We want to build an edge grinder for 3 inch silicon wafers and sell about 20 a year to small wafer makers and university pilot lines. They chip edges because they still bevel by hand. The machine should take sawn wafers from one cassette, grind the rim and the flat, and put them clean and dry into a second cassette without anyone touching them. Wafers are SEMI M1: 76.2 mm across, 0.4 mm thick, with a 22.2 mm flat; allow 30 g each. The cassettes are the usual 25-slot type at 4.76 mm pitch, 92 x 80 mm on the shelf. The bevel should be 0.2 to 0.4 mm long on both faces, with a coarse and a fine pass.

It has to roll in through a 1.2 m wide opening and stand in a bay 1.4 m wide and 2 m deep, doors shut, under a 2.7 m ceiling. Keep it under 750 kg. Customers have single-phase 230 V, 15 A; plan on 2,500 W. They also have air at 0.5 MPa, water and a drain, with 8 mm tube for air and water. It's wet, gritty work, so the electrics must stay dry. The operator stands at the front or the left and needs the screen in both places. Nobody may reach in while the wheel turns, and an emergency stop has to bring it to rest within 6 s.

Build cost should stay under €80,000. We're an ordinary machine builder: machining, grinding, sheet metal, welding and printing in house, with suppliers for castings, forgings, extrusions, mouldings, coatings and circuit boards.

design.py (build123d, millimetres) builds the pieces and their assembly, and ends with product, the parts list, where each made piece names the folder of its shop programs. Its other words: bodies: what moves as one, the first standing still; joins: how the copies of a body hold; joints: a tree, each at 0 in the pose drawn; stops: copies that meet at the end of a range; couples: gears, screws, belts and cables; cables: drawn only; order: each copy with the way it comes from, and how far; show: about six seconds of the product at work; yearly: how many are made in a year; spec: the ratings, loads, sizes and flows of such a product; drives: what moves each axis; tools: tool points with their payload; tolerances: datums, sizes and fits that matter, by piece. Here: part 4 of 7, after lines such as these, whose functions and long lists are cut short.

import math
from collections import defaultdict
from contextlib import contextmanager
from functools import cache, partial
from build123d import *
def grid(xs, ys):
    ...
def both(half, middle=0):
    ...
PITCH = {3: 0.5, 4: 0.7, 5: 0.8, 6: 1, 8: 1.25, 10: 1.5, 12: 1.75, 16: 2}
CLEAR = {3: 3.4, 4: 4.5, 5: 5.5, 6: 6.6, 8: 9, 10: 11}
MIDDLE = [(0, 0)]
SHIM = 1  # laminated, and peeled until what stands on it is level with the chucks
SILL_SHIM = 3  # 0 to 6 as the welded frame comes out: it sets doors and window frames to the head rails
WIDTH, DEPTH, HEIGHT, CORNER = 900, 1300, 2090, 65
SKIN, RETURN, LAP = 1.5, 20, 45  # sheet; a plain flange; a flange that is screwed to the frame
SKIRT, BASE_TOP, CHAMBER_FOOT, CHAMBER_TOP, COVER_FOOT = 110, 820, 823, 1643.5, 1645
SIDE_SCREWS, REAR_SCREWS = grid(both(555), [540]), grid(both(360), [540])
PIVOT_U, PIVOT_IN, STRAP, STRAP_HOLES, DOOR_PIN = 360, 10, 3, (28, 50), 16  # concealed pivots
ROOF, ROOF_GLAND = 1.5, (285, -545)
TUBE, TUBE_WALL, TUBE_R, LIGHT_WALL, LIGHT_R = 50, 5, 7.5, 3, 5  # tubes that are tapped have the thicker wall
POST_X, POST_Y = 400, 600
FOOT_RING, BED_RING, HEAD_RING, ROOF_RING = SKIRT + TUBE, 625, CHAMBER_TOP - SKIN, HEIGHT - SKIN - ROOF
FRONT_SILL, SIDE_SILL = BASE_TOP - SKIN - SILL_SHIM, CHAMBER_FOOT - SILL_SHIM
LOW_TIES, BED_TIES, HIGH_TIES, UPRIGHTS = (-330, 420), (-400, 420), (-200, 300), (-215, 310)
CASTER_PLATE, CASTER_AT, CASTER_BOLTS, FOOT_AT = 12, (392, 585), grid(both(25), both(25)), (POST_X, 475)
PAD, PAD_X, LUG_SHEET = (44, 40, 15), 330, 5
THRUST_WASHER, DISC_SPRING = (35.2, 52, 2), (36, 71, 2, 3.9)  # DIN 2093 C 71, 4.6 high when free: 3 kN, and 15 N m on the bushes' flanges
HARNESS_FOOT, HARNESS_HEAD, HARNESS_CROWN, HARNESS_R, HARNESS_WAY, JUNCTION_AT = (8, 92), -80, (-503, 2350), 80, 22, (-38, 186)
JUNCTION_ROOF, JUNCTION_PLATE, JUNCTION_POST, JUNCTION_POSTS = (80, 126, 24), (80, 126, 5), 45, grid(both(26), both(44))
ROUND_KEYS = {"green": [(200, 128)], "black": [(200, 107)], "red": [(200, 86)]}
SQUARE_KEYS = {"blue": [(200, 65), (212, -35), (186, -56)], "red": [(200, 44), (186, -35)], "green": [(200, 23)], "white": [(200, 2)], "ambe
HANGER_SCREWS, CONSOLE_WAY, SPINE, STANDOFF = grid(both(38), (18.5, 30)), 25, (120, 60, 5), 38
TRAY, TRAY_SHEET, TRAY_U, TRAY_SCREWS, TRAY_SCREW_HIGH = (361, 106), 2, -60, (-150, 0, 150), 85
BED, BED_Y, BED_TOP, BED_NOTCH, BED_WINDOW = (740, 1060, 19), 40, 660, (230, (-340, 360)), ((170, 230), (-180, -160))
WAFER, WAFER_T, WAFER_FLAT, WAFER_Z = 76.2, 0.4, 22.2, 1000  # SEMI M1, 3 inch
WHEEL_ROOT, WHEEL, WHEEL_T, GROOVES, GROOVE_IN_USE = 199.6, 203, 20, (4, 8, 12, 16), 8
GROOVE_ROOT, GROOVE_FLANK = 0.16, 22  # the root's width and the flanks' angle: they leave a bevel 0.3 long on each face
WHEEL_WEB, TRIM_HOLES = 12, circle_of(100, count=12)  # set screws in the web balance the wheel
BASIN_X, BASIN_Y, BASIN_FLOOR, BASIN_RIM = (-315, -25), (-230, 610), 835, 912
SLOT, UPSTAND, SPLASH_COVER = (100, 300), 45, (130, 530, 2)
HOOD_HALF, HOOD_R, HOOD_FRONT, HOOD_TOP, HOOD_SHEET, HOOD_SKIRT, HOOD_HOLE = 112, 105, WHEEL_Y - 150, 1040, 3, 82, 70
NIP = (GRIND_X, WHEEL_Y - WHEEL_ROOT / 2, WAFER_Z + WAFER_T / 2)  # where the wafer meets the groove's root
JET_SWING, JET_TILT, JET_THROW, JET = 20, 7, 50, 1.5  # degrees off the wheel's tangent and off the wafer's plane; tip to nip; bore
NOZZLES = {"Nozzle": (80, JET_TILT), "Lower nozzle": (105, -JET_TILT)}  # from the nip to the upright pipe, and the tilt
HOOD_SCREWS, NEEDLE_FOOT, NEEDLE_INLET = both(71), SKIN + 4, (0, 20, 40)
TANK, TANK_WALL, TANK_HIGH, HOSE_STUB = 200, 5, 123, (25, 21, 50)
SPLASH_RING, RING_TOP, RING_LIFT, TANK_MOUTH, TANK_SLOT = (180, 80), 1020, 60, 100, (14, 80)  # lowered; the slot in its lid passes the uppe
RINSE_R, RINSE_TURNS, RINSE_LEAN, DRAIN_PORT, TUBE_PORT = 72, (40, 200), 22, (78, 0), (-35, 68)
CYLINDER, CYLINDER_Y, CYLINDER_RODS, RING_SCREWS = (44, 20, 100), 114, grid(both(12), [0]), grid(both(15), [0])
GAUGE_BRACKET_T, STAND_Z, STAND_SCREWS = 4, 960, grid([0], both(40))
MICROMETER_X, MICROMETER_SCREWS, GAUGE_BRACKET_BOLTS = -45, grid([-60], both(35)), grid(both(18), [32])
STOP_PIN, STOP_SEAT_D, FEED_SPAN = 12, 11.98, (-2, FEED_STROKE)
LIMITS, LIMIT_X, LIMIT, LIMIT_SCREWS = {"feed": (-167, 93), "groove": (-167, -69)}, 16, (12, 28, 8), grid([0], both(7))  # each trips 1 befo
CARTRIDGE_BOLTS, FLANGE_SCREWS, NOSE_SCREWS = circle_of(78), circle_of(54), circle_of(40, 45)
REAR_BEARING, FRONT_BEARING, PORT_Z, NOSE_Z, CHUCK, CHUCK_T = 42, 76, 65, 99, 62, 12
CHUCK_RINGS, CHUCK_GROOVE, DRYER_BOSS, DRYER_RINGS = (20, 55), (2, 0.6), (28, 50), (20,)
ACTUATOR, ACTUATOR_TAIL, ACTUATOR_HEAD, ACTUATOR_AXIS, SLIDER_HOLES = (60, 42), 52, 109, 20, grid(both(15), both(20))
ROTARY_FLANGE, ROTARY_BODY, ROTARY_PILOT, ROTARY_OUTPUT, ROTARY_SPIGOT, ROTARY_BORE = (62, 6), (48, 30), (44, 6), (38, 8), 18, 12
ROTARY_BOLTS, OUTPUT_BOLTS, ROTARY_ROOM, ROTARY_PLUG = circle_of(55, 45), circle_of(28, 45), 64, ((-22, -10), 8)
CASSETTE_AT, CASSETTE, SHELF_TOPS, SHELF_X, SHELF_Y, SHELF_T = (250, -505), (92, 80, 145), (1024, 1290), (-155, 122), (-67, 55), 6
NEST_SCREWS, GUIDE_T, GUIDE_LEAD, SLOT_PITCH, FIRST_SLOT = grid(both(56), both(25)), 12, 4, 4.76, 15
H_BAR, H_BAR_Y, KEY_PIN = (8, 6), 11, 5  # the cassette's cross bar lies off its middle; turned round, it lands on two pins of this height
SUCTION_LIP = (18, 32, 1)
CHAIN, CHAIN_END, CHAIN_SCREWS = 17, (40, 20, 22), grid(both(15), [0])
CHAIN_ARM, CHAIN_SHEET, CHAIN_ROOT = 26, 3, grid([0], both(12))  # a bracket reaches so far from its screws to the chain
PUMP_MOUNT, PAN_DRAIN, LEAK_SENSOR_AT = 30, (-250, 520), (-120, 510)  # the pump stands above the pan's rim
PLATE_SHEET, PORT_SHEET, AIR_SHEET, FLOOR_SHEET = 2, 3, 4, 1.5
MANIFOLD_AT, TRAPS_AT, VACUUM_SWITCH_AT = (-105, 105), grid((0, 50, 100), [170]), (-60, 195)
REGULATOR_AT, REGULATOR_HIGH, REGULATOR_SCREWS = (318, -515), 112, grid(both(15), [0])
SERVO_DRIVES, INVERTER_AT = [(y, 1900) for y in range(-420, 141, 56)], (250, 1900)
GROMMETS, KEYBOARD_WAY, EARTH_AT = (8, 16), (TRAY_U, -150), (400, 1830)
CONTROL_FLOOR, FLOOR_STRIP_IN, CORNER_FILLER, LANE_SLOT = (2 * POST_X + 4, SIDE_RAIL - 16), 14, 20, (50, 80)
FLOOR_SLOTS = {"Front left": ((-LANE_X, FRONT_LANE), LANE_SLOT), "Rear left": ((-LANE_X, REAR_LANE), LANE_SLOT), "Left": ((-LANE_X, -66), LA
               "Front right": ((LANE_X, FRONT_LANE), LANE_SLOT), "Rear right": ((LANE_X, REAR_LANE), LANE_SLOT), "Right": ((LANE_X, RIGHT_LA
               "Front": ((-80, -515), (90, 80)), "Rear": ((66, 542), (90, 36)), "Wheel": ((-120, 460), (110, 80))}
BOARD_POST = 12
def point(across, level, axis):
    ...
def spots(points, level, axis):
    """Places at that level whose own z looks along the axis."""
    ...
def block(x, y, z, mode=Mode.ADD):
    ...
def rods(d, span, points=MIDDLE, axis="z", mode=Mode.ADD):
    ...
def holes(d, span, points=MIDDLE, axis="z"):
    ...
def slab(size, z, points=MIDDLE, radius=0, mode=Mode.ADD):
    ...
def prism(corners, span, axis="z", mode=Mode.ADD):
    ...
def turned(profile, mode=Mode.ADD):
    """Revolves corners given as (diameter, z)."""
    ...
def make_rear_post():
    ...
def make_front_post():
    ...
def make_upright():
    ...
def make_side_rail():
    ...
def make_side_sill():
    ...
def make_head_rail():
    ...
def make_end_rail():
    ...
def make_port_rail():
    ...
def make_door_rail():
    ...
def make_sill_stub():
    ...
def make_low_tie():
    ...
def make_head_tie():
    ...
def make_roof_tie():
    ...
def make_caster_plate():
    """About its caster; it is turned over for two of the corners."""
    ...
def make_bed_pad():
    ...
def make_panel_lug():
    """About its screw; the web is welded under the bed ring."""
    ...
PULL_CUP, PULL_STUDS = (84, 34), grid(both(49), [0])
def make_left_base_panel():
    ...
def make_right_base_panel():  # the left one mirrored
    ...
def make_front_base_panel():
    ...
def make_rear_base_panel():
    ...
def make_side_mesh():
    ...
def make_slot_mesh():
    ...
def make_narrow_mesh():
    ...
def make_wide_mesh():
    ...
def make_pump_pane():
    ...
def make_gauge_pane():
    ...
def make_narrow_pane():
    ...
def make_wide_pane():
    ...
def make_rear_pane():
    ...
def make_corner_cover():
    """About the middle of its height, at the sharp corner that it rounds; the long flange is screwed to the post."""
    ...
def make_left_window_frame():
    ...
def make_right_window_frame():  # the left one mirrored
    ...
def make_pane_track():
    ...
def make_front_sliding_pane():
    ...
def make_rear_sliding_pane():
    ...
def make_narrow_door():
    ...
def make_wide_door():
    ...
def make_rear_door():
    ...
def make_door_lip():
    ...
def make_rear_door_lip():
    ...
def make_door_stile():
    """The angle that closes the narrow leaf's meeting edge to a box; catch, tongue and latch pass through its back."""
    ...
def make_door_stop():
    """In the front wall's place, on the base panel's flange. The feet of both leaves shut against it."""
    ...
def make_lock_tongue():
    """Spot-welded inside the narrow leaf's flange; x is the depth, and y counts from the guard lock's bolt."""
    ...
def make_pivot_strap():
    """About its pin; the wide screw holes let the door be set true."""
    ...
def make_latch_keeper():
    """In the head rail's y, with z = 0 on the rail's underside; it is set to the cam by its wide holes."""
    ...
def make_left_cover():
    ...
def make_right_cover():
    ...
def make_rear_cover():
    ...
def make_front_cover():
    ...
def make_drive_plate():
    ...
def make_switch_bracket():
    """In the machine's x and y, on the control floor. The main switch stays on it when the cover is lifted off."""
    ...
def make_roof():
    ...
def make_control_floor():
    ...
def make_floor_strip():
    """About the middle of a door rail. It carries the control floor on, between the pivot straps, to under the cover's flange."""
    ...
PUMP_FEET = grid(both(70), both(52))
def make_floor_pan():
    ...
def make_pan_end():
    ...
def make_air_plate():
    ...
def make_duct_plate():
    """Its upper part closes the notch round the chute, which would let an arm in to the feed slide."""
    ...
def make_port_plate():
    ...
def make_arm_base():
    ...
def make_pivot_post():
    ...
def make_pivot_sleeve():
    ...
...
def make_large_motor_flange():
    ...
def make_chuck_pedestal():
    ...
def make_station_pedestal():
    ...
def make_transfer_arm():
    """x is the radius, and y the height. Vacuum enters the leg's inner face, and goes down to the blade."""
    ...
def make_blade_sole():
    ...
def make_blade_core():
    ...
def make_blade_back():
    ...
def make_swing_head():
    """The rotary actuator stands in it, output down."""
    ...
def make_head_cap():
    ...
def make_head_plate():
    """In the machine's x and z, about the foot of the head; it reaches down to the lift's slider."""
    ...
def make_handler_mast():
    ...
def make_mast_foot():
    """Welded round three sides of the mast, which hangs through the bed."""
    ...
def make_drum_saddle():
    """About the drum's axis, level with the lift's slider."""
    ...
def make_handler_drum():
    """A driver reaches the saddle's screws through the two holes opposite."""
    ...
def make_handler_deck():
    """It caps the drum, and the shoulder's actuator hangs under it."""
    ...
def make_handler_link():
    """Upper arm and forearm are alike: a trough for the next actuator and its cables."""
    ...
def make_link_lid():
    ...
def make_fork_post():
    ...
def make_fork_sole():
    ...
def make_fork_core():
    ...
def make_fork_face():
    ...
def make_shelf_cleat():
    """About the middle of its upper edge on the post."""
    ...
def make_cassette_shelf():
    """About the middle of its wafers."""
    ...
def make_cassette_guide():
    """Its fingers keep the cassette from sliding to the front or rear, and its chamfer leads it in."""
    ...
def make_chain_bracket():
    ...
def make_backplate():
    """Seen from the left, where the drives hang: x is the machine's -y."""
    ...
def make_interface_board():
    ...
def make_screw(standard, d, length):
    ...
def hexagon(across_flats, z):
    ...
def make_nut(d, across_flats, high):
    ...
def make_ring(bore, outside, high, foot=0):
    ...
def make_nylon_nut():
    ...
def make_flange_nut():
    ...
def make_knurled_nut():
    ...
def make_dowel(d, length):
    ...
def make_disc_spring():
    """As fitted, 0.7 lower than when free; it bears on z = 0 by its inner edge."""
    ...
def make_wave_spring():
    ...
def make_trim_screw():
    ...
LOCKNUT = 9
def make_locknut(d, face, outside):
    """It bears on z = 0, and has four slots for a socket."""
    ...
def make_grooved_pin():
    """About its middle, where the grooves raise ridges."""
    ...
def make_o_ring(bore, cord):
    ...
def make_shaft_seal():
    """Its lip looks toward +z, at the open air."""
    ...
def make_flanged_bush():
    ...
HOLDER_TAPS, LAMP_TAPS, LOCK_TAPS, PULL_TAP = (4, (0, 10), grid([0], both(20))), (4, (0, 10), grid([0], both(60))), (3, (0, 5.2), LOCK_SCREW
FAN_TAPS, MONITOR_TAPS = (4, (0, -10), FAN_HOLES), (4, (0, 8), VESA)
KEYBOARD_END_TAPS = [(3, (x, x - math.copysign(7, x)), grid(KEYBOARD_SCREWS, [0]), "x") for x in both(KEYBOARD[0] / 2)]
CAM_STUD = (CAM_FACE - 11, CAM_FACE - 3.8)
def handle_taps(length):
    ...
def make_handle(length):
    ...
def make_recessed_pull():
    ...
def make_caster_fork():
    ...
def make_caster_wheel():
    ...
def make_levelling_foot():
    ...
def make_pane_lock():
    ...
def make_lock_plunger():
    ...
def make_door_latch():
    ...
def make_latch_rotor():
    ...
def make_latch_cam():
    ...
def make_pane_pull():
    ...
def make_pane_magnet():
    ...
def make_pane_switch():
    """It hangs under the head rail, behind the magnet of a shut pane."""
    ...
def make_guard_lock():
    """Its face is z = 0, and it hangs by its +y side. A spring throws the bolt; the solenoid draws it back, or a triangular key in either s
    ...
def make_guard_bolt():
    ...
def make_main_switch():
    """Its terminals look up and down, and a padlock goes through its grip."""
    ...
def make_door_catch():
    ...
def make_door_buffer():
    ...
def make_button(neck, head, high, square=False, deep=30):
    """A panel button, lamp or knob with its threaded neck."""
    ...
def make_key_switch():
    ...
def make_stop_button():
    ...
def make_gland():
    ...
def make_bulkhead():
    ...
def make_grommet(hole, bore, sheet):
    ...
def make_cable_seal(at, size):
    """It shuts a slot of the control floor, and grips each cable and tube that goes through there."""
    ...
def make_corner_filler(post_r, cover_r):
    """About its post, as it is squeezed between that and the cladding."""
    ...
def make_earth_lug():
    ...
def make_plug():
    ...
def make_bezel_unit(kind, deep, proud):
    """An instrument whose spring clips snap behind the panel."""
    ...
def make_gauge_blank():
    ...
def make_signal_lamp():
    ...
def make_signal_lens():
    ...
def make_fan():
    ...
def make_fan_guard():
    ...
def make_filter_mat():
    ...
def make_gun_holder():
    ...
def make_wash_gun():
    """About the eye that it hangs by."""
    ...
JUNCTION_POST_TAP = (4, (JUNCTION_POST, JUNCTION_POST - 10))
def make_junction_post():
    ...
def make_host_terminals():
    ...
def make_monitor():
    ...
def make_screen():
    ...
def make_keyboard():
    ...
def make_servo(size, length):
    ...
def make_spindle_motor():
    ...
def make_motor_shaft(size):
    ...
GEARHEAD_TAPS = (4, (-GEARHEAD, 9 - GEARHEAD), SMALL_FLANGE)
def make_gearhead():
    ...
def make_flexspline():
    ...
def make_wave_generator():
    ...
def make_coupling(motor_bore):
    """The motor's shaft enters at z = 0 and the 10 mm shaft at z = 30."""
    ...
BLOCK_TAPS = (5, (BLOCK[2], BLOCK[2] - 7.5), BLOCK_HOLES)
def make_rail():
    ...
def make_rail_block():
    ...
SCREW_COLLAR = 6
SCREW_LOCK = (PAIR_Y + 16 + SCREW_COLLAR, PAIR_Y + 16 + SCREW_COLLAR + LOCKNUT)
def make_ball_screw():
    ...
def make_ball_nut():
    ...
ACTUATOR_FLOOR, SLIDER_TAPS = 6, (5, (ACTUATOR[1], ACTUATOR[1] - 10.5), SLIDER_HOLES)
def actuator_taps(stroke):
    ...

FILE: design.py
def make_actuator(stroke, bolts):
    """A U-shaped guide with its tail block, bearing block and motor bracket; a strip that runs through the slider covers the screw."""
    half, end = ACTUATOR[0] / 2, stroke + ACTUATOR_HEAD
    with BuildPart() as guide:
        block(both(half), (-ACTUATOR_TAIL, end - 44), (0, 34))
        block(both(half), (end - 44, end), (0, 40))
        block(both(23), (12 - ACTUATOR_TAIL, stroke + 40), (ACTUATOR_FLOOR, 34), Mode.SUBTRACT)
        block(both(25), (12 - ACTUATOR_TAIL, stroke + 40), (22, 26), Mode.SUBTRACT)
        block(both(19.5), (12 - ACTUATOR_TAIL, stroke + 40), (28.5, 29.5))
        block(both(18), (end - 44, end - 8), (4, 40), Mode.SUBTRACT)
        holes(10.1, (4 - ACTUATOR_TAIL, end - 44), [(0, ACTUATOR_AXIS)], "y")
        holes(30, (end - 8, end), [(0, ACTUATOR_AXIS)], "y")
        holes(CLEAR[5], (0, ACTUATOR_FLOOR), grid(both(15), bolts))
        holes(11, (28.5, 29.5), grid(both(15), bolts))
        holes(*actuator_taps(stroke))
    return guide.part


def make_slider():
    with BuildPart() as slider:
        block(both(22.95), both(35), (12, ACTUATOR[1]))
        block(both(24.95), both(35), (22.05, 25.95))
        block(both(20), both(35), (28, 30), Mode.SUBTRACT)
        holes(12.1, both(35), [(0, ACTUATOR_AXIS)], "y")
        holes(*SLIDER_TAPS)
    return slider.part


def make_actuator_screw(stroke):
    with BuildPart() as screw:
        turned([(0, 4.1 - ACTUATOR_TAIL), (10, 4.1 - ACTUATOR_TAIL), (10, 12.05 - ACTUATOR_TAIL), (12, 12.05 - ACTUATOR_TAIL), (12, stroke + 39.95), (10, stroke + 39.95), (10, stroke + ACTUATOR_HEAD - 26), (0, stroke + ACTUATOR_HEAD - 26)])
    return screw.part


OUTPUT_TAPS = (4, (ROTARY_OUTPUT[1], ROTARY_OUTPUT[1] - 10), OUTPUT_BOLTS)


def make_rotary_case():
    with BuildPart() as case:
        rods(ROTARY_BODY[0], (-ROTARY_BODY[1], 0))
        rods(ROTARY_FLANGE[0], (-ROTARY_FLANGE[1], 0))
        rods(ROTARY_PILOT[0] - 0.04, (0, ROTARY_PILOT[1]))
        block(ROTARY_PLUG[0], both(6), (-ROTARY_BODY[1] - ROTARY_PLUG[1], -ROTARY_BODY[1]))
        holes(ROTARY_OUTPUT[0] + 0.1, (-4, ROTARY_PILOT[1]))
        holes(ROTARY_BORE + 3.1, (-ROTARY_BODY[1], 0))
        holes(CLEAR[3], (-ROTARY_FLANGE[1], 0), ROTARY_BOLTS)
    return case.part


def make_rotary_output():
    wide, face = ROTARY_OUTPUT
    with BuildPart() as output:
        turned([(ROTARY_BORE, -ROTARY_BODY[1]), (ROTARY_BORE + 3, -ROTARY_BODY[1]), (ROTARY_BORE + 3, -3.95), (wide, -3.95), (wide, face),
                (ROTARY_SPIGOT - 0.04, face), (ROTARY_SPIGOT - 0.04, face + 2), (ROTARY_SPIGOT - 1, face + 2.5), (ROTARY_BORE, face + 2.5)])
        holes(*OUTPUT_TAPS)
    return output.part


PISTON_FOOT, PISTON, YOKE_TOP = 8 - CYLINDER[2] / 2, (12, 8), RING_TOP - STAND_Z
YOKE_TAPS = (4, (YOKE_TOP, YOKE_TOP - 7), RING_SCREWS)


def make_ring_cylinder():
    """About its middle; the screws pass between its two bores."""
    with BuildPart() as barrel:
        slab(CYLINDER[:2], both(CYLINDER[2] / 2), radius=2)
        holes(PISTON[0] + 0.1, (PISTON_FOOT, PISTON_FOOT + PISTON[1] + RING_LIFT), CYLINDER_RODS)
        holes(6.1, (0, CYLINDER[2] / 2), CYLINDER_RODS)
        holes(CLEAR[4], both(CYLINDER[1] / 2), STAND_SCREWS, "y")
    return barrel.part


def make_ring_rods():
    with BuildPart() as yoke:
        slab((CYLINDER[0], CYLINDER[1] - 2), (CYLINDER[2] / 2 + 1, YOKE_TOP), radius=2)
        rods(6, (PISTON_FOOT, CYLINDER[2] / 2 + 1), CYLINDER_RODS)
        rods(PISTON[0], (PISTON_FOOT, PISTON_FOOT + PISTON[1]), CYLINDER_RODS)
        holes(*YOKE_TAPS)
    return yoke.part


def make_needle_valve():
    """It is screwed onto a nozzle's tail, with sealant, and tightened against the nozzle's nut."""
    _, mouth, high = NEEDLE_INLET
    with BuildPart() as valve:
        hexagon(14, (0, 14))
        turned([(0, 14), (16, 14), (16, 56), (10, 58), (10, 70), (5, 70), (5, 80), (18, 80), (18, 92), (0, 92)])
        rods(12, (0, mouth), [(0, high)], "y")
        holes(8, (0, 11))
        holes(3, (0, high))
        holes(4, (-2, mouth), [(0, high)], "y")
    return valve.part


REGULATOR_TAPS, REGULATOR_PORTS, REGULATOR_PLUG = (4, (0, 9), REGULATOR_SCREWS), {"in": (35, 0, 27), "valves": (-35, 9, 27), "gun": (-35, -9, 27)}, (8, 60, 44)


def make_regulator():
    """Its back is z = 0: the filter's bowl hangs below, and knob and pressure switch stand on top."""
    with BuildPart() as regulator:
        slab((50, 40), (0, 54), radius=4)
        rods(38, (-78, -20), [(0, 27)], "y")
        rods(12, (-90, -78), [(0, 27)], "y")
        rods(26, (20, 52), [(0, 15)], "y")
        slab((40, 40), (31, 56), [(REGULATOR_PLUG[0], 40)], 3)
        slab((28, 16), (55, 56), [(REGULATOR_PLUG[0], 45)], 1, Mode.SUBTRACT)
        for x, y, z in REGULATOR_PORTS.values():
            rods(14, (0, x), [(y, z)], "x")
        holes(*REGULATOR_TAPS)
    return regulator.part


def make_chain_end():
    """The chain leaves along y, and its leads are tied down here."""
    with BuildPart() as end:
        slab(CHAIN_END[:2], (0, CHAIN_END[2]), radius=2)
        holes(CHAIN + 2, both(CHAIN_END[1] / 2), [(0, CHAIN_END[2] / 2)], "y")
        holes(CLEAR[4], (0, CHAIN_END[2]), CHAIN_SCREWS)
    return end.part


def make_limit_sensor():
    with BuildPart() as sensor:
        slab(LIMIT[:2], (0, LIMIT[2]), radius=1)
        holes(CLEAR[3], (0, LIMIT[2]), LIMIT_SCREWS)
        holes(6.5, (4, LIMIT[2]), LIMIT_SCREWS)
    return sensor.part


def make_v_ring():
    with BuildPart() as seal:
        turned([(48.8, NOSE + 3), (54, NOSE + 2), (59, NOSE - 0.3), (60, NOSE + 0.6), (55.5, NOSE + 3), (60, NOSE + 3.5), (60, NOSE + 8), (48.8, NOSE + 8)])
    return seal.part


TRIM_TAPS = (4, (WHEEL_WEB, 0), TRIM_HOLES)


def make_grinding_wheel():
    """Four vee grooves, whose roots are narrower than the wafer is thick. They are trued on the wheel's own taper, 30 at 1:4, and it is balanced on that to G1."""
    root = GROOVE_ROOT / 2
    mouth = root + (WHEEL - WHEEL_ROOT) / 2 * math.tan(math.radians(GROOVE_FLANK))
    rim = [p for z in GROOVES for p in ((WHEEL, z - mouth), (WHEEL_ROOT, z - root), (WHEEL_ROOT, z + root), (WHEEL, z + mouth))]
    with BuildPart() as wheel:
        turned([(31, 0), (WHEEL, 0), *rim, (WHEEL, WHEEL_T), (180, WHEEL_T), (170, WHEEL_WEB), (30 - WHEEL_WEB / 4, WHEEL_WEB), (30 - 0.5 / 4, 0.5)])
        holes(CLEAR[5], (0, WHEEL_WEB), NOSE_SCREWS)
        holes(*TRIM_TAPS)
    return wheel.part


def make_wafer():
    with BuildPart() as wafer:
        rods(WAFER, (0, WAFER_T))
        block(both(WAFER / 2), (-WAFER / 2, -math.sqrt(WAFER**2 - WAFER_FLAT**2) / 2), (0, WAFER_T), Mode.SUBTRACT)
    return wafer.part


def make_cassette():
    """25 slots at 4.76 pitch, open toward +y; it stands on its H-bar end, as in SEMI E1."""
    wide, deep, high = CASSETTE
    with BuildPart() as cassette:
        slab((wide, deep), (0, high), radius=4)
        block(both(34), (-26, deep), (8, high - 8), Mode.SUBTRACT)
        block(both(24), both(deep), (30, high - 30), Mode.SUBTRACT)
        for edge, bar in zip(both(deep / 2), both(H_BAR[0] / 2, H_BAR_Y)):
            block(both(36), (edge, bar), (0, H_BAR[1]), Mode.SUBTRACT)
        with Locations([(0, 0, FIRST_SLOT + k * SLOT_PITCH + 1.2) for k in range(25)]):
            Cylinder(WAFER / 2 + 1, 2.4, mode=Mode.SUBTRACT)
        with Locations([(0, deep / 2, FIRST_SLOT + k * SLOT_PITCH + 1.2) for k in range(25)]):
            Box(WAFER + 2, deep, 2.4, mode=Mode.SUBTRACT)
    return cassette.part


BASIN_POST_TAP = (8, (BASIN_FLOOR - BED_TOP, BASIN_FLOOR - BED_TOP - 20))


def make_basin_post():
    with BuildPart() as post:
        hexagon(17, (0, BASIN_FLOOR - BED_TOP))
        rods(8, (-14, 0))
        holes(*BASIN_POST_TAP)
    return post.part


def make_air_fitting():
    with BuildPart() as fitting:
        hexagon(9, (0, 5))
        rods(5, (-4, 0))
        rods(9, (5, 14))
        holes(2.5, (-4, 14))
    return fitting.part


ELBOW_MOUTH = (0, 16, 9.5)


def make_air_elbow():
    _, mouth, high = ELBOW_MOUTH
    with BuildPart() as elbow:
        rods(5, (-4, 0))
        hexagon(9, (0, 4))
        slab((10, 10), (4, high + 5), radius=2)
        rods(9, (0, mouth), [(0, high)], "y")
        holes(2.5, (-4, high))
        holes(2.5, (-1.5, mouth), [(0, high)], "y")
    return elbow.part


NOZZLE_TAIL, NOZZLE_TIP = 16, 6


def bent_pipe(bend, end):
    """A 6 mm pipe on a threaded foot; it stands upright as far as the bend, and leans over toward +y."""
    with BuildLine(Plane.YZ) as path:
        FilletPolyline((0, 0), (0, bend), end, radius=12)
    with BuildSketch() as section:
        Circle(3)
        Circle(1.5, mode=Mode.SUBTRACT)
    sweep(section.sketch, path.line)
    turned([(3, -NOZZLE_TAIL), (8, -NOZZLE_TAIL), (8, 0), (14, 0), (14, 10), (3, 10)])


def make_nozzle(reach, tilt):
    """It hangs from the hood's lid. Its jet runs with the wheel's rim into the groove, along one face of the wafer."""
    nip, way = Vector(0, reach, HOOD_TOP - NIP[2]), Vector(0, 1, 0).rotate(Axis.X, tilt)
    end = nip - way * (JET_THROW + NOZZLE_TIP)
    with BuildPart() as nozzle:
        bent_pipe(nip.Z - reach * math.tan(math.radians(tilt)), (end.Y, end.Z))
        with Locations(Plane(end + way * NOZZLE_TIP / 2, z_dir=way)):
            Cone(3, JET, NOZZLE_TIP)
            Cylinder(JET / 2, NOZZLE_TIP, mode=Mode.SUBTRACT)
    return nozzle.part


def make_rinse_nozzle(bend, tip):
    """It aims at the wafer; bend and tip are heights over the wafer."""
    level = NOSE_Z + DRYER_BOSS[1]
    with BuildPart() as nozzle:
        bent_pipe(level + bend, (RINSE_LEAN, level + tip))
    return nozzle.part


MICROMETER_TAPS = (4, (-12, -4), MICROMETER_SCREWS, "y")


def make_micrometer():
    """Its beam runs upright through x = 7, across the wafer's rim."""
    with BuildPart() as fork:
        prism([(-75, -65, 3), (0, -65, 3), (0, -48), (12, -48), (12, -18), (-30, -18), (-30, 18), (14, 18, 2), (14, 65, 3), (-75, 65, 3)], both(12), "y")
        block((0, 13), both(13), (-49, -17), Mode.SUBTRACT)
        block((-1, 10), both(6), (-34, -24))
        holes(*MICROMETER_TAPS)
    return fork.part


def make_vacuum_pump():
    with BuildPart() as pump:
        slab((170, 124), (0, 4), radius=8)
        block(both(60), both(25), (4, 20))
        rods(96, (-100, 40), [(0, 62)], "x")
        slab((64, 80), (14, 140), [(70, 0)], 10)
        rods(14, (140, 156), [(70, -20), (70, 20)])
        holes(CLEAR[5], (0, 4), PUMP_FEET)
    return pump.part


def make_pump_mount():
    with BuildPart() as mount:
        rods(20, (0, PUMP_MOUNT))
        rods(5, (PUMP_MOUNT, PUMP_MOUNT + 12))
        holes(5, (0, 12))
    return mount.part


def make_pan_drain():
    with BuildPart() as outlet:
        turned([(14, -40), (19, -40), (19, -14), (22, -14), (22, 0), (34, 0), (32, 1.2), (14, 1.2)])
    return outlet.part

def make_leak_sensor():
    with BuildPart() as sensor:
        slab((16, 30), (0, AIR_SHEET), [(0, 6)], 4)
        rods(30, (0, 14), [(0, 28)])
        holes(CLEAR[5], (0, AIR_SHEET))
    return sensor.part


# Units that hang by two ears: width, height, depth, plugs; then the name, finish and grams
UNITS = {
    "Servo drive 100 W": (40, 160, 140, 5, "servo drive 200 V 100 W, 0.9 A, 3.2 A peak, with safe torque off and dynamic brake", "black plastic", 800),
    "Servo drive 400 W": (40, 160, 170, 5, "servo drive 200 V 400 W, 2.8 A, 9.3 A peak, with safe torque off and dynamic brake", "black plastic", 1000),
    "Inverter": (68, 128, 128, 3, "inverter 200 V 0.75 kW, 5 A, with field bus, safe stop input and braking resistor", "dark grey plastic", 1400),
    "Standstill monitor": (45, 100, 115, 2, "safety standstill monitor 24 V, two channels, sensing the motor's own voltage", "yellow plastic", 250),
    "Mains filter": (60, 120, 50, 2, "mains filter 250 V 20 A", "zinc steel", 600),
    "Contactor": (45, 80, 85, 2, "contactor 20 A, coil 24 V with diode", "dark grey plastic", 400),
    "Safety relay": (45, 100, 115, 2, "safety relay 24 V, two channels, with instant contacts and contacts delayed by 5 s", "yellow plastic", 300),
    "Guard relay": (45, 100, 115, 2, "safety relay 24 V, two channels, for guard switches and locks, with enable input", "yellow plastic", 250),
    "Power supply": (60, 125, 115, 2, "power supply 230 V to 24 V 10 A, 240 W", "aluminium", 1000),
    "Computer": (180, 220, 150, 5, "industrial PC 24 V with motion and I/O card", "light grey paint", 4500),
    "Terminal strip": (200, 40, 42, 1, "terminal strip, 32 ways, with fuse terminals", "light grey plastic", 400),
    "Key terminals": (30, 120, 24, 1, "terminal block, 16 ways, with side entry", "light grey plastic", 90),
    "Earth bar": (110, 20, 14, 1, "earth bar, 8 ways", "brass", 120),
    "Valve manifold": (130, 50, 62, 1, "solenoid valve manifold 24 V 1 W, seven stations with throttles", "aluminium", 900),
    "Vacuum switch": (20, 40, 25, 2, "vacuum switch 24 V, 0 to -100 kPa, for 4 mm tube", "dark grey plastic", 35),
    "Water trap": (40, 90, 45, 3, "vacuum water trap with float, filter and automatic drain", "light grey plastic", 250),
    "Water valve": (80, 66, 38, 3, "water valve block 24 V, two stations of 4 W, with flow switch", "stainless steel", 800),
}
AIR_UNITS = [(MANIFOLD_AT, "Valve manifold"), *[(at, "Water trap") for at in TRAPS_AT], (VACUUM_SWITCH_AT, "Vacuum switch")]
LEFT_UNITS = {"Servo drive 100 W": SERVO_DRIVES[:-2], "Servo drive 400 W": SERVO_DRIVES[-2:], "Inverter": [INVERTER_AT]}
RIGHT_UNITS = {"Standstill monitor": [(470, 1930)], "Mains filter": [(385, 1930)], "Contactor": [(225, 1935), (170, 1935)], "Safety relay": [(105, 1935)],
               "Guard relay": [(-45, 1945)], "Power supply": [(35, 1925)], "Computer": [(-315, 1880)], "Terminal strip": [(250, 1790), (-122, 1850)], "Earth bar": [(440, 1770)]}


def ears(name):
    return grid([0], both(UNITS[name][1] / 2 + 7))


def make_unit(name):
    wide, high, deep, plugs = UNITS[name][:4]
    with BuildPart() as unit:
        slab((wide, high), (2, deep), radius=2)
        slab((min(wide, 22), high + 28), (0, 2), radius=3)
        holes(CLEAR[4], (0, 2), ears(name))
        places = grid([0], [(k - (plugs - 1) / 2) * high / plugs for k in range(plugs)])
        slab((0.6 * wide, 0.6 * high / plugs), (deep, deep + 8), places)
        slab((0.6 * wide - 4, 0.6 * high / plugs - 4), (deep + 3, deep + 8), places, mode=Mode.SUBTRACT)
    return unit.part


# The list of pieces: for each name, the function that builds it and what the shop is told

BLUE, CREAM, GREY, BLACK = "#3f6fe0 paint", "#e4e0d0 paint", "light grey paint", "black paint"
STEEL, SHEET, STAINLESS, BAR_STAINLESS, ALUMINIUM = "mild steel S235", "steel DC01", "stainless steel 304", "stainless steel 303", "aluminium 6061-T6"
PIECES = {}


def made(material, finish, *makers):
    for maker in makers:
        folder = maker.__name__.removeprefix("make_")
        PIECES[folder.replace("_", " ").capitalize()] = (maker, {"folder": folder, "material": material, "finish": finish})


def threads(d, span, points=MIDDLE, axis="z", male=False, pitch=None):
    return [{"male": male, "d": d, "pitch": pitch or PITCH[d], "from": point(p, span[0], axis), "to": point(p, span[1], axis)} for p in points]


def bought(name, maker, sold_as, finish=None, grams=None, tapped=None, **more):
    told = {"bought": sold_as, "finish": finish, "grams": grams, "threads": tapped, **more}
    PIECES[name] = (maker, {key: value for key, value in told.items() if value})


made(STEEL, GREY, make_front_post, make_rear_post, make_upright, make_side_rail, make_side_sill, make_head_rail, make_end_rail, make_port_rail, make_door_rail,
     make_sill_stub, make_low_tie, make_head_tie, make_roof_tie, make_caster_plate, make_bed_pad, make_panel_lug)
made(SHEET, BLUE, make_left_base_panel, make_right_base_panel, make_front_base_panel, make_rear_base_panel, make_side_mesh, make_slot_mesh, make_narrow_mesh, make_wide_mesh,
     make_corner_cover, make_left_window_frame, make_right_window_frame, make_narrow_door, make_wide_door, make_rear_door,
     make_door_lip, make_rear_door_lip, make_door_stile, make_lock_tongue)
made(SHEET, CREAM, make_left_cover, make_right_cover, make_rear_cover, make_front_cover, make_drive_plate, make_roof, make_console_box, make_console_back, make_keyboard_tray)
made(STEEL, CREAM, make_arm_beam, make_beam_cap, make_arm_drop, make_arm_knee, make_arm_gusset, make_pivot_sleeve)
made("structural steel S355", CREAM, make_console_hanger, make_console_spine)
made("structural steel S355", "zinc steel", make_pivot_strap, make_latch_keeper)
made(STEEL, "zinc steel", make_door_stop)
made("PC", "clear", make_pump_pane, make_gauge_pane, make_narrow_pane, make_wide_pane, make_rear_pane, make_front_sliding_pane, make_rear_sliding_pane, make_shutter_pane)
made("galvanised steel DX51D", "zinc steel", make_control_floor, make_floor_strip, make_switch_bracket)
made("aluminium 5052-H32", "aluminium", make_backplate)
made("aluminium 5052-H32", "#33363a paint", make_air_plate)
made(SHEET, "#33363a paint", make_duct_plate)
made(STEEL, BLACK, make_arm_base, make_junction_plate)
made(STEEL, "#55595e paint", make_bed, make_handler_mast, make_mast_foot)
made("cast iron", "#3a3d40 paint", make_slide_base, make_column_base, make_column)
made("steel C45", "nickel", make_pivot_post)
made(STAINLESS, "stainless steel", make_floor_pan, make_pan_end, make_port_plate, make_basin, make_basin_front, make_basin_back, make_upstand, make_splash_cover,
     make_chute, make_chute_end, make_chute_back, make_drain_pipe, make_mist_pipe, make_union_plate, make_basin_stay, make_wheel_hood, make_hood_skirt, make_hood_lid, make_shutter,
     make_way_cover, make_chain_bracket, make_gauge_bracket, make_unit_stand, make_regulator_stand, make_shelf_cleat,
     make_blade_sole, make_blade_core, make_blade_back, make_fork_sole, make_fork_core, make_fork_face)
made(BAR_STAINLESS, "stainless steel", make_spindle_housing, make_wheel_housing, make_vacuum_chuck, make_dryer_chuck)
made("stainless steel 420", "stainless steel", make_spindle_shaft, make_wheel_shaft, make_bearing_spacer)
made(ALUMINIUM, "aluminium", make_stop_post, make_pivot_cap, make_tie_bar, make_junction_roof, make_small_motor_flange, make_large_motor_flange,
     make_transfer_arm, make_swing_head, make_head_cap, make_drum_saddle, make_fork_post)
made(ALUMINIUM, "black anodised aluminium", make_thrust_block, make_thrust_cover, make_tail_block, make_motor_block, make_nut_block, make_feed_saddle, make_groove_saddle, make_spindle_bracket,
     make_chuck_pedestal, make_station_pedestal, make_beam_plate, make_head_plate, make_handler_drum, make_handler_deck, make_handler_link, make_link_lid, make_cassette_shelf)
made("aluminium 6063-T6", "aluminium", make_pane_track)
made("PVC", "grey plastic", make_tank_floor, make_tank_wall, make_splash_ring, make_tank_lid, make_hose_stub)
made("acetal (POM)", "white plastic", make_cassette_guide)
made("FR4", "green plastic", make_interface_board)

bought("Nut M4", partial(make_nut, 4, 7, 3.2), "ISO4032 M4")
bought("Flange nut M4", make_flange_nut, "flange nut M4 DIN 6923", "zinc steel", 1, threads(4, (0, 4.6)))
bought("Stainless flange nut M4", make_flange_nut, "flange nut M4 DIN 6923, A2", "stainless steel", 1, threads(4, (0, 4.6)))
bought("Lock nut M5", make_nylon_nut, "ISO7040 M5", "stainless steel")
bought("Nut M8", partial(make_nut, 8, 13, 4), "ISO4035 M8", "stainless steel")
bought("Nut M16", partial(make_nut, 16, 24, 14.8), "ISO4032 M16")
bought("Knurled nut", make_knurled_nut, "DIN466 M4", "stainless steel")
bought("Dowel", partial(make_dowel, 6, 20), "ISO2338 6x20", "stainless steel")
bought("Stop pin", partial(make_dowel, STOP_PIN, 40), f"ISO2338 {STOP_PIN}x40", "stainless steel")
bought("Key pin", partial(make_dowel, 6, 16), "ISO2338 6x16", "stainless steel")
bought("Bed shim", partial(make_ring, 11, 36, SHIM), "laminated peel shim 11 x 36 x 1", "stainless steel", 7)
bought("Actuator shim", partial(make_ring, 5.5, 20, SHIM), "laminated peel shim 5.5 x 20 x 1", "stainless steel", 2)
bought("Sill shim", partial(make_ring, 5.5, 16, SILL_SHIM), "laminated peel shim 5.5 x 16 x 3", "stainless steel", 4)
bought("Stud", partial(make_ring, 0, 4, 10), "STUD M4x10", BLUE)
bought("Stainless stud", partial(make_ring, 0, 4, 10), "STUD M4x10", "stainless steel")  # the hard grade that clinches into 304 sheet
bought("Pan stud", partial(make_ring, 0, 5, 12), "STUD M5x12", "stainless steel")
bought("Console standoff", partial(make_ring, 4, 7.1, STANDOFF), f"STANDOFF M4x{STANDOFF}")
bought("Board standoff", partial(make_ring, 3, 4.2, BOARD_POST), f"STANDOFF M3x{BOARD_POST}")
bought("Door pin", make_grooved_pin, "centre-grooved pin ISO 8742 6 x 16", "stainless steel", 4)
bought("Door washer", partial(make_ring, 6.4, 12, 1.6), "NYLON M6")
WASHERS = {"Lock washer M4": (4.3, 8, 0.5), "Lock washer M5": (5.3, 10, 0.6), "Lock washer M8": (8.4, 15, 0.8), "Sealing washer M5": (5.7, 10, 1), "Sealing washer M8": (8.7, 14, 1)}
for name, sizes in WASHERS.items():
    bought(name, partial(make_ring, *sizes), ("toothed lock washer DIN 6798 A " if "Lock" in name else "bonded seal ") + name[-2:], "stainless steel")
BEARINGS = {"7004": (20, 27, 42, 12, "angular contact ball bearing 7004 2RS P4"), "7001": (12, 17.1, 28, 8, "angular contact ball bearing 7001 2RS"), "6000": (10, 15.1, 26, 8, "stainless deep groove ball bearing 6000 2RS")}
for size, (bore, land, outside, wide, sold_as) in BEARINGS.items():
    bought(f"Bearing {size} inner ring", partial(make_ring, bore, land, wide), sold_as, "stainless steel" if "stainless" in sold_as else "steel")
    bought(f"Bearing {size} outer ring", partial(make_ring, land + 0.2, outside, wide), sold_as, "stainless steel" if "stainless" in sold_as else "steel")
bought("Screw collar", partial(make_ring, 12.05, 16.5, SCREW_COLLAR), "ground spacer 12 x 16.5 x 6", "steel", 5)
bought("Shaft seal", make_shaft_seal, "springless rotary shaft seal 25 x 32 x 4", "black rubber", 3, material="rubber FKM")
bought("O-ring", partial(make_o_ring, 86, 1.5), "ORING 86x1.5", material="rubber NBR")
bought("Key plug", partial(make_ring, 0, 8.9, 11), "blanking plug for an 8.5 mm hole", "black rubber", 1, material="rubber NBR")
bought("Hose cuff", partial(make_ring, 24.8, 32, 26), "hose cuff 25 mm with worm clip", "black rubber", 20, material="rubber NBR")
bought("Tube seal", partial(make_ring, 4, 8.6, 9, -7), "sealing bush for a 4 mm tube in an 8 mm hole", "black rubber", material="rubber NBR")
for name, slot in FLOOR_SLOTS.items():
    bought(name + " cable seal", partial(make_cable_seal, *slot), "split membrane cable entry grommet {} x {}, pierced for its cables".format(*slot[1]), "black rubber", material="rubber EPDM")
for name, radii in (("Front", (TUBE_R, CORNER)), ("Rear", (LIGHT_R, 2 * SKIN))):
    bought(name + " corner filler", partial(make_corner_filler, *radii), f"self-adhesive closed-cell sponge strip 30 x {CORNER_FILLER}", "black rubber", material="foam")
bought("Door buffer", make_door_buffer, "rubber buffer 25 x 22 with stainless M5 stud", "black rubber", 18, threads(5, (0, -12), male=True))
bought("Wave spring", make_wave_spring, "wave spring washer for a 42 mm bearing bore, 0.46 thick, 3.05 high when free, 95 N at 2.0", "steel", 2, material="spring steel", flexible=True)
bought("Trim screw", make_trim_screw, "ISO4026 M4x6", "stainless steel")
bought("Spindle locknut", partial(make_locknut, 20, 26, 32), "self-locking bearing nut M20x1", "blackened steel", 31, threads(20, (0, LOCKNUT), pitch=1))
bought("Screw locknut", partial(make_locknut, 12, 18, 22), "locknut KMK 1, M12x1, with locking screw", "blackened steel", 18, threads(12, (0, LOCKNUT), pitch=1))
bought("V-ring", make_v_ring, "V-ring seal VA 50", "black rubber", 4, material="rubber NBR")
bought("Tube grommet", partial(make_grommet, GROMMETS[0], 4, SPLASH_COVER[2]), "grommet for an 8 mm hole", "black rubber", material="rubber NBR")
bought("Roof grommet", partial(make_grommet, GROMMETS[0], 5, ROOF), "grommet for an 8 mm hole, 5 bore", "black rubber", material="rubber NBR")
bought("Hood wiper", partial(make_grommet, HOOD_HOLE, 63.8, HOOD_SHEET), "wiper grommet, 64 bore, for a 70 mm hole", "black rubber", 6, material="rubber NBR")
bought("Suction lip", partial(make_ring, *SUCTION_LIP), "flat suction ring 18 x 32 x 1", "black rubber", 1, material="silicone")
bought("Cable grommet", partial(make_grommet, GROMMETS[1], 12, TRAY_SHEET + SKIN + SPINE[2]), "long grommet for a 16 mm hole", "black rubber", material="rubber NBR")
bought("Arm grommet", partial(make_grommet, HARNESS_WAY, 20, TUBE_WALL), f"grommet for a {HARNESS_WAY} mm hole", "black rubber", material="rubber NBR")
bought("Earth lug", make_earth_lug, "earth ring terminal M4", "brass", 2)
bought("Pivot bush", make_flanged_bush, "flanged plain bush 35 x 39 x 22", "bronze", 45)
bought("Thrust washer", partial(make_ring, *THRUST_WASHER), "hardened thrust washer 35 x 52 x 2", "steel", 18)
bought("Disc spring", make_disc_spring, "disc spring DIN 2093 C 71, 4.6 high when free, 3 kN as fitted", "blackened steel", 46, material="spring steel")
bought("Caster fork", make_caster_fork, "swivel caster 65 mm, 300 kg", "zinc steel", 550)
bought("Caster wheel", make_caster_wheel, "swivel caster 65 mm, 300 kg", "black plastic", 150)
bought("Levelling foot", make_levelling_foot, "levelling foot M16 x 100", "zinc steel", 480, threads(16, (130, 30), male=True))
bought("Recessed pull", make_recessed_pull, "recessed pull 112 x 60", "stainless steel", 90, threads(4, (0, -8), PULL_STUDS, male=True))
bought("Cover handle", partial(make_handle, 100), "bar handle 100 mm", "chrome", 85, threads(*handle_taps(100)))
bought("Door handle", partial(make_handle, 150), "bar handle 150 mm", "chrome", 115, threads(*handle_taps(150)))
bought("Pane lock", make_pane_lock, "push lock with key, 8 mm throw", "chrome", 30, threads(*LOCK_TAPS))
bought("Lock plunger", make_lock_plunger, "push lock with key, 8 mm throw", "chrome", 10)
bought("Door latch", make_door_latch, "quarter-turn cam lock with key", "chrome", 30, threads(*LOCK_TAPS))
bought("Latch rotor", make_latch_rotor, "quarter-turn cam lock with key", "chrome", 15, threads(5, CAM_STUD, male=True))
bought("Latch cam", make_latch_cam, "cam 46 mm for a quarter-turn lock", "zinc steel", 24)
bought("Pane pull", make_pane_pull, "sliding pane pull", "white plastic", 10, threads(*PULL_TAP))
bought("Pane magnet", make_pane_magnet, "coded magnet for a guard switch", "black plastic", 8)
bought("Pane switch", make_pane_switch, "magnetic safety interlock switch 24 V, two contacts, 14 mm range", "black plastic", 40)
bought("Door catch", make_door_catch, "magnetic door catch 40 N with safety interlock switch 24 V, two contacts", "black plastic", 40)
bought("Panel catch", make_door_catch, "magnet catch 40 N: ferrite magnet in a plastic case", "black plastic", 30)
GUARD_LOCK = "solenoid guard lock 24 V 6 W, spring-locked, 1000 N, with two monitoring contacts and auxiliary release by triangular key"
bought("Guard lock", make_guard_lock, GUARD_LOCK, "#c8201e plastic", 170)
bought("Guard bolt", make_guard_bolt, GUARD_LOCK, "stainless steel", 10)
bought("Main switch", make_main_switch, "earth-leakage circuit breaker 230 V 15 A, 2 poles, with padlockable rotary isolating handle", "dark grey plastic", 600)
bought("Stop button", make_stop_button, "emergency stop button 22 mm, two break contacts", "#c8201e plastic", 60, threads(22, (0, -12), male=True, pitch=1))
bought("Stop collar", partial(make_ring, 22.3, 58, 1), "emergency stop collar 58 mm", "#d8c020 plastic", 3)
bought("Ring nut 22", partial(make_ring, 22, 29, 5), "ring nut M22x1", "black plastic", 2, threads(22, (0, 5), pitch=1))
bought("Ring nut 16", partial(make_ring, 16, 19.5, 4), "ring nut M16x1", "black plastic", 1, threads(16, (0, 4), pitch=1))
COLOURS = {"green": "#22a860", "red": "#c8201e", "black": "#151515", "blue": "#2458b0", "white": "#dddddd", "amber": "#c08818"}
NECK = {d: threads(d, (0, -12), male=True, pitch=1) for d in (16, 22)}
for colour in ROUND_KEYS:
    bought(f"Round {colour} key", partial(make_button, 16, 18, 9), f"push button 16 mm 24 V, round, {colour}", COLOURS[colour] + " plastic", 10, NECK[16])
for colour in SQUARE_KEYS:
    bought(f"Square {colour} key", partial(make_button, 16, 18, 8, True), f"push button 16 mm 24 V, square, {colour}", COLOURS[colour] + " plastic", 10, NECK[16])
bought("Start button", partial(make_button, 22, 29, 13), "push button 22 mm 24 V, green", COLOURS["green"] + " plastic", 40, NECK[22])
bought("Halt button", partial(make_button, 22, 29, 13), "push button 22 mm 24 V, red", COLOURS["red"] + " plastic", 40, NECK[22])
bought("Power lamp", partial(make_button, 22, 30, 12, True), "pilot lamp 22 mm 24 V, square", "#8a2038 plastic", 30, NECK[22])
bought("Knob", partial(make_button, 16, 20, 14), "selector switch 16 mm 24 V", "black plastic", 15, NECK[16])
bought("Key switch", make_key_switch, "key switch 16 mm 24 V", "chrome", 25, NECK[16])
bought("Data socket", partial(make_button, 16, 19, 8, True), "USB panel socket 16 mm", "dark grey plastic", 15, NECK[16])
bought("Roof gland", make_gland, "cable gland M22 for the mains cable", "nickel", 120, NECK[22])
bought("Basin plug", make_plug, "hexagon plug M22 with seal", "light grey plastic", 50, threads(22, (0, -10), male=True, pitch=1))
bought("Bulkhead union", make_bulkhead, "bulkhead union M16 for 8 mm tube", "nickel", 30, threads(16, (0, -14), male=True, pitch=1))
bought("Hour meter", partial(make_bezel_unit, "meter", 50, 4), "hour meter 48 x 24, 24 V, snap-in", "dark grey plastic", 50, material="ABS")
bought("Pressure display", partial(make_bezel_unit, "gauge", 35, 9), "digital vacuum switch with display 24 V, snap-in", "#c4c8cc plastic", 60, material="ABS")
bought("Disk drive", partial(make_bezel_unit, "drive", 130, 3), "3.5 inch drive in a snap-in bay", "black plastic", 400, material="ABS")
bought("Jog switch", partial(make_bezel_unit, "jog", 32, 9), "rocker switch block 24 V, snap-in", "#8a2020 plastic", 60, material="ABS")
bought("Gauge blank", make_gauge_blank, "blanking cap 46 x 44", "#e4e0d0 plastic", 8, threads(4, (0, -8), male=True))
bought("Signal lamp", make_signal_lamp, "wall signal lamp 24 V, three tiers", "#d4d4cc plastic", 300, threads(*LAMP_TAPS))
bought("Signal lens", make_signal_lens, "wall signal lamp 24 V, three tiers", "#b8bce0 plastic", 15)
bought("Fan", make_fan, "fan 160 x 38, 24 V 12 W", "black plastic", 600, threads(*FAN_TAPS))
bought("Fan guard", make_fan_guard, "fan filter guard 160", "#4c5068 plastic", 70)
bought("Filter mat", make_filter_mat, "fan filter guard 160", "black plastic", 10, material="foam")
bought("Gun holder", make_gun_holder, "wash gun holder", "light grey plastic", 80, threads(*HOLDER_TAPS))
bought("Wash gun", make_wash_gun, "blow and rinse gun", "#d8dce4 plastic", 120)
bought("Junction post", make_junction_post, f"hexagon spacer M4 x {JUNCTION_POST}, male and female", "stainless steel", 14, threads(4, (0, -8), male=True) + threads(*JUNCTION_POST_TAP))
bought("Host terminals", make_host_terminals, "two-tier terminal block, 10 ways, for the host line", "light grey plastic", 60)
bought("Monitor", make_monitor, "LCD monitor 15 inch 24 V", "#b8c4d4 plastic", 3000, threads(*MONITOR_TAPS))
bought("Screen", make_screen, "LCD monitor 15 inch 24 V", "#101014 plastic", 500)
bought("Keyboard", make_keyboard, "panel keyboard, USB", "#c4c4d0 plastic", 700, [t for taps in KEYBOARD_END_TAPS for t in threads(*taps)])
MOTORS = {
    "Small servo": (40, 68.5, "servo motor 100 W 0.32 N m with absolute encoder", 330),
    "Small brake servo": (40, 109, "servo motor 100 W 0.32 N m with absolute encoder and 24 V brake", 630),
    "Feed servo": (60, 86, "servo motor 400 W 1.27 N m with absolute encoder", 950),
    "Groove servo": (60, 126, "servo motor 400 W 1.27 N m with absolute encoder and 24 V brake", 1550),
}
for name, (size, length, sold_as, grams) in MOTORS.items():
    bought(name, partial(make_servo, size, length), sold_as, "black paint", grams)
    bought(name + " shaft", partial(make_motor_shaft, size), sold_as, "steel")
bought("Wheel motor", make_spindle_motor, "spindle motor 750 W 1.2 N m 6000 rpm", "aluminium", 3000)
bought("Wheel motor shaft", partial(make_motor_shaft, 60), "spindle motor 750 W 1.2 N m 6000 rpm", "steel")
bought("Gearhead", make_gearhead, "strain wave reducer 50:1, 10 N m, with clamp hub", "blackened steel", 450, threads(*GEARHEAD_TAPS))
bought("Flexspline", make_flexspline, "strain wave reducer 50:1, 10 N m, with clamp hub", "steel", 50)
bought("Wave generator", make_wave_generator, "strain wave reducer 50:1, 10 N m, with clamp hub", "steel", 30)
bought("Small coupling", partial(make_coupling, 8), "clamp coupling 8 x 10, 2 N m", "aluminium", 32)
bought("Large coupling", partial(make_coupling, 14), "clamp coupling 14 x 10, 12.5 N m", "aluminium", 45)
bought("Guide rail", make_rail, "stainless linear guide size 20 x 400 with two blocks", "stainless steel", 880)
bought("Guide block", make_rail_block, "stainless linear guide size 20 x 400 with two blocks", "stainless steel", 300, threads(*BLOCK_TAPS))
bought("Ball screw", make_ball_screw, "ground stainless ball screw 16 x 5", "stainless steel", 520, threads(12, SCREW_LOCK[::-1], male=True, pitch=1))
bought("Ball nut", make_ball_nut, "ground stainless ball screw 16 x 5", "stainless steel", 190)
bought("Grinding wheel", make_grinding_wheel, "metal-bond diamond edge wheel 203 x 20, four grooves, taper bore 30 at 1:4, balanced to G1", "aluminium", 1400, threads(*TRIM_TAPS))
bought("Air fitting", make_air_fitting, "push-in fitting M5 for 4 mm tube", "nickel", 4, threads(5, (0, -4), male=True))
bought("Air elbow", make_air_elbow, "swivel push-in elbow M5 for 4 mm tube", "nickel", 6, threads(5, (0, -4), male=True))
for name, (reach, tilt) in NOZZLES.items():
    bought(name, partial(make_nozzle, reach, tilt), f"bendable water nozzle M8, 6 mm pipe, {JET} mm jet, bent by {90 - tilt} degrees", "stainless steel", 25, threads(8, (0, -NOZZLE_TAIL), male=True))
RINSE_NOZZLES = {"Upper rinse nozzle": (18, 11), "Lower rinse nozzle": (-58, -28)}

for name, heights in RINSE_NOZZLES.items():
    bought(name, partial(make_rinse_nozzle, *heights), f"bent water nozzle M8, 6 mm pipe, {NOSE_Z + DRYER_BOSS[1] + heights[1]} high", "stainless steel", 40, threads(8, (0, -NOZZLE_TAIL), male=True))
bought("Basin post", make_basin_post, "hexagon spacer M8 x 175, male and female", "stainless steel", 330, threads(8, (0, -14), male=True) + threads(*BASIN_POST_TAP))
ROTARY = "hollow-shaft servo actuator 200 V 20 W with strain wave gear 100:1, cross roller bearing and absolute encoder, 2 N m, 4.8 N m peak, 60 rpm"
bought("Rotary actuator", make_rotary_case, ROTARY, "black paint", 320)
bought("Rotary output", make_rotary_output, ROTARY, "stainless steel", 100, threads(*OUTPUT_TAPS))
bought("Ring cylinder", make_ring_cylinder, f"twin-rod air cylinder {PISTON[0]} x {RING_LIFT}", "aluminium", 200)
bought("Ring rods", make_ring_rods, f"twin-rod air cylinder {PISTON[0]} x {RING_LIFT}", "stainless steel", 70, threads(*YOKE_TAPS))
bought("Needle valve", make_needle_valve, "angle needle valve M8 for 6 mm tube", "chrome", 70, threads(8, (0, 11)))
bought("Regulator", make_regulator, "filter regulator 0.5 MPa with pressure switch", "aluminium", 500, threads(*REGULATOR_TAPS))
bought("Laser micrometer", make_micrometer, "laser edge micrometer 24 V", "dark grey paint", 500, threads(*MICROMETER_TAPS))
bought("Vacuum pump", make_vacuum_pump, "diaphragm vacuum pump 230 V 60 W", "dark grey paint", 4500)
bought("Pump mount", make_pump_mount, "rubber mount 20 x 30, M5 male and female", "black rubber", 20, threads(5, (0, 12)) + threads(5, (PUMP_MOUNT + 12, PUMP_MOUNT), male=True))
bought("Pan drain", make_pan_drain, "tank outlet M22 with seal and hose tail", "stainless steel", 50, threads(22, (0, -14), male=True, pitch=1))
bought("Leak sensor", make_leak_sensor, "water leak sensor 24 V", "white plastic", 20)
bought("Limit sensor", make_limit_sensor, "flat inductive limit sensor 24 V", "dark grey plastic", 8)
bought("Cassette sensor", partial(make_ring, 0, 8, 22, -22), "photoelectric sensor M8, 24 V, 2 mm range", "stainless steel", 8, threads(8, (0, -22), male=True))
bought("Chain end", make_chain_end, "energy chain end bracket with strain relief", "black plastic", 12)
bought("Cassette", make_cassette, "wafer cassette 3 inch, 25 slots", "#e8e4d4 plastic", 180, material="PP")
bought("Wafer", make_wafer, "silicon wafer 76.2 x 0.4", "#505868 plastic", 4, prop=True)
for name, (*_, sold_as, finish, grams) in UNITS.items():
    bought(name, partial(make_unit, name), sold_as, finish, grams)


# Putting it together: each call places copies, and is a step of the order

PLACES, BODIES, JOINS, STEPS = defaultdict(list), defaultdict(list, frame=[]), [], [[]]
HERE = Location()
WAYS = {"x": (1, 0, 0), "-x": (-1, 0, 0), "y": (0, 1, 0), "-y": (0, -1, 0), "z": (0, 0, 1), "-z": (0, 0, -1)}


def toward(way, place=HERE):
    return [round(v, 6) for v in (place * Pos(WAYS.get(way, way))).position - place.position]


def facing(origin, z, y):
    return Location(Plane(origin, x_dir=Vector(WAYS[y]).cross(Vector(WAYS[z])), z_dir=WAYS[z]))


def copies(name, places, body="frame"):
    names = []
    for place in places if isinstance(places, list) else [places]:
        PLACES[name].append(place)
        names.append(f"{name}-{len(PLACES[name])}")
    BODIES[body] += names
    return names


def step(names, way, travel, seen_from=HERE):
    """A way that is a list is a path of several moves."""
    how = {"path": [toward(move, seen_from) for move in way]} if isinstance(way, list) else {"from": toward(way, seen_from), "travel": travel}
    STEPS[-1].append({"put": names, **how})
    return names


def put(name, places, way="z", travel=60, body="frame", at=HERE):
    """Places and way are given as seen from at."""
    return step(copies(name, [at * p for p in (places if isinstance(places, list) else [places])], body), way, travel, at)


def join(kind, names, *others):
    JOINS.extend([name, other, kind] for name in names for other in others)
    return names


@contextmanager
def bench(group, way, travel=0, at=HERE):
    """What is put inside is built aside first."""
    STEPS.append([])
    yield
    steps = STEPS.pop()
    STEPS[-1].append({"group": group, "steps": steps})
    step(["@" + group], way, travel, at)


def screws(size, at, points, level, axis="z", body="frame", head="Cap", way=None, washer=None):
    """The heads or their washers bear on that level and look along the axis; a way is given where they don't come straight in."""
    name, standard = f"{head} screw {size}", {"Cap": "ISO4762", "Button": "ISO7380"}[head]
    d, length = map(int, size[1:].split("x"))
    bought(name, partial(make_screw, standard, d, length), f"{standard} {size}", "stainless steel")
    if washer:
        put(f"{washer} washer M{d}", spots(points, level, axis), way or axis, 5, body, at)
        level += WASHERS[f"{washer} washer M{d}"][2] * (-1 if "-" in axis else 1)
    return put(name, spots(points, level, axis), way or axis, length + 3, body, at)


def button_screws(*where, **more):
    return screws(*where, **more, head="Button")


def on(points, level=0):
    return spots(points, level, "z")


def behind(points, level=-SKIN):
    return spots(points, level, "-z")


def nutted(name, neck, at, points, body="frame", sheet=SKIN):
    """Through the panel from outside, with its ring nut from behind."""
    names = put(name, on(points), "z", 50, body, at)
    put(f"Ring nut {neck}", behind(points, -sheet), "-z", 36, body, at)
    return names


def clinch(name, places, way, travel, panel, body="frame", at=HERE):
    return join("press", put(name, places, way, travel, body, at), *panel)


def dowels(at, points, level, piece, body="frame", name="Dowel", way="z"):
    """Pressed into that piece; level is where their lower ends lie."""
    return join("press", put(name, on(points, level), way, 45, body, at), *piece)


def chain_end(at, body, size="M4x25", way="z"):
    put("Chain end", HERE, way, 30, body, at)
    screws(size, at, CHAIN_SCREWS, CHAIN_END[2], body=body, way=way)


def chain_bracket(at, body):
    put("Chain bracket", HERE, "z", 10, body, at)
    screws("M4x12", at, CHAIN_ROOT, CHAIN_SHEET, body=body)
    chain_end(at * Pos(CHAIN_ARM, 0, CHAIN_SHEET), body)


def earth_stud(at, sheet, panel):
    """at lies on the sheet's far face; the coat is masked under the lug."""
    clinch("Stud", HERE, "-z", 15, panel, at=at)
    for name, over in (("Earth lug", 0), ("Lock washer M4", 1), ("Nut M4", 1.5)):
        put(name, Pos(0, 0, sheet + over), "z", 15, at=at)


def weld_ends(names, x, span, z, trough_copy):
    """End plates on a trough whose ends lie at that span."""
    for name, y, turn in zip(names, span, (0, 180)):
        join("weld", put(name, HERE, "z", 30, at=Pos(x, y, z) * Rot(0, 0, turn) * Rot(90, 0, 0)), *trough_copy)


def fit_stub(at, floor):
    """Cemented in, flush with the floor; the hose's cuff is pushed on and clipped."""
    stub = join("glue", put("Hose stub", at, "-z", 30), *floor)
    join("clamp", put("Hose cuff", at * Pos(0, 0, -HOSE_STUB[2] - 2), "-z", 30), *stub)


TURNS = {"front": 0, "right": 90, "rear": 180, "left": 270}
INSET = {side: (POST_Y if side in ("front", "rear") else POST_X) for side in TURNS}
WALL = {side: Rot(0, 0, turn) * Pos(0, -INSET[side] - 50, 0) * Rot(90, 0, 0) for side, turn in TURNS.items()}
POSTS = {"front": ((-1, -1), (1, -1)), "right": ((1, -1), (1, 1)), "rear": ((1, 1), (-1, 1)), "left": ((-1, 1), (-1, -1))}
CORNERS = grid((-1, 1), (-1, 1))


def rail_place(side, top):
    """The middle of a rail whose top is at that height."""
    return Rot(0, 0, TURNS[side]) * Pos(0, -INSET[side], top - TUBE / 2)


def weld_frame():
    plates = dict(zip(CORNERS, put("Caster plate", [Pos(x * CASTER_AT[0], y * CASTER_AT[1], SKIRT - CASTER_PLATE / 2) * Rot(90 - 90 * y, 90 - 90 * x, 0) for x, y in CORNERS])))
    posts = {}
    for x, y in CORNERS:
        posts[x, y] = join("weld", put("Front post" if y < 0 else "Rear post", Pos(x * POST_X, y * POST_Y, SKIRT)), plates[x, y])[0]

    def rail(name, side, top):
        return join("weld", put(name, HERE, "-y", 150, at=rail_place(side, top)), *[posts[c] for c in POSTS[side]])[0]

    def ring(top, side_rail, front, rear, tie, ys):
        sides = [rail(side_rail, side, top) for side in ("left", "right")]
        rail(front, "front", top)
        rail(rear, "rear", top)
        return sides, join("weld", put(tie, [Pos(0, y, top - TUBE / 2) for y in ys]), *sides)

    low, _ = ring(FOOT_RING, "Side rail", "End rail", "Port rail", "Low tie", LOW_TIES)
    high, ties = ring(BED_RING, "Side sill", "End rail", "Port rail", "Low tie", BED_TIES)
    for k, (x, side) in enumerate(((-1, "left"), (1, "right"))):
        join("weld", put("Upright", [Pos(x * POST_X, y, FOOT_RING) for y in UPRIGHTS], (x, 0, 0)), low[k], high[k])
        join("weld", put("Panel lug", on(SIDE_SCREWS, -SKIN), "z", 80, at=WALL[side]), high[k])
        rail("Side sill", side, SIDE_SILL)
    join("weld", put("Panel lug", on(REAR_SCREWS, -SKIN), "z", 80, at=WALL["rear"]), "Port rail-2")
    for tie, y in zip(ties, BED_TIES):
        join("weld", put("Bed pad", on(grid(both(PAD_X), [y]), BED_RING)), tie)
    rail("Door rail", "front", FRONT_SILL)
    for u, corner in zip(both(PIVOT_U), POSTS["rear"]):
        join("weld", put("Sill stub", Pos(u, 0, 0), "-y", at=rail_place("rear", FRONT_SILL)), posts[corner])
    ring(HEAD_RING, "Head rail", "Door rail", "Door rail", "Head tie", HIGH_TIES)
    ring(ROOF_RING, "Head rail", "Door rail", "Door rail", "Roof tie", HIGH_TIES)
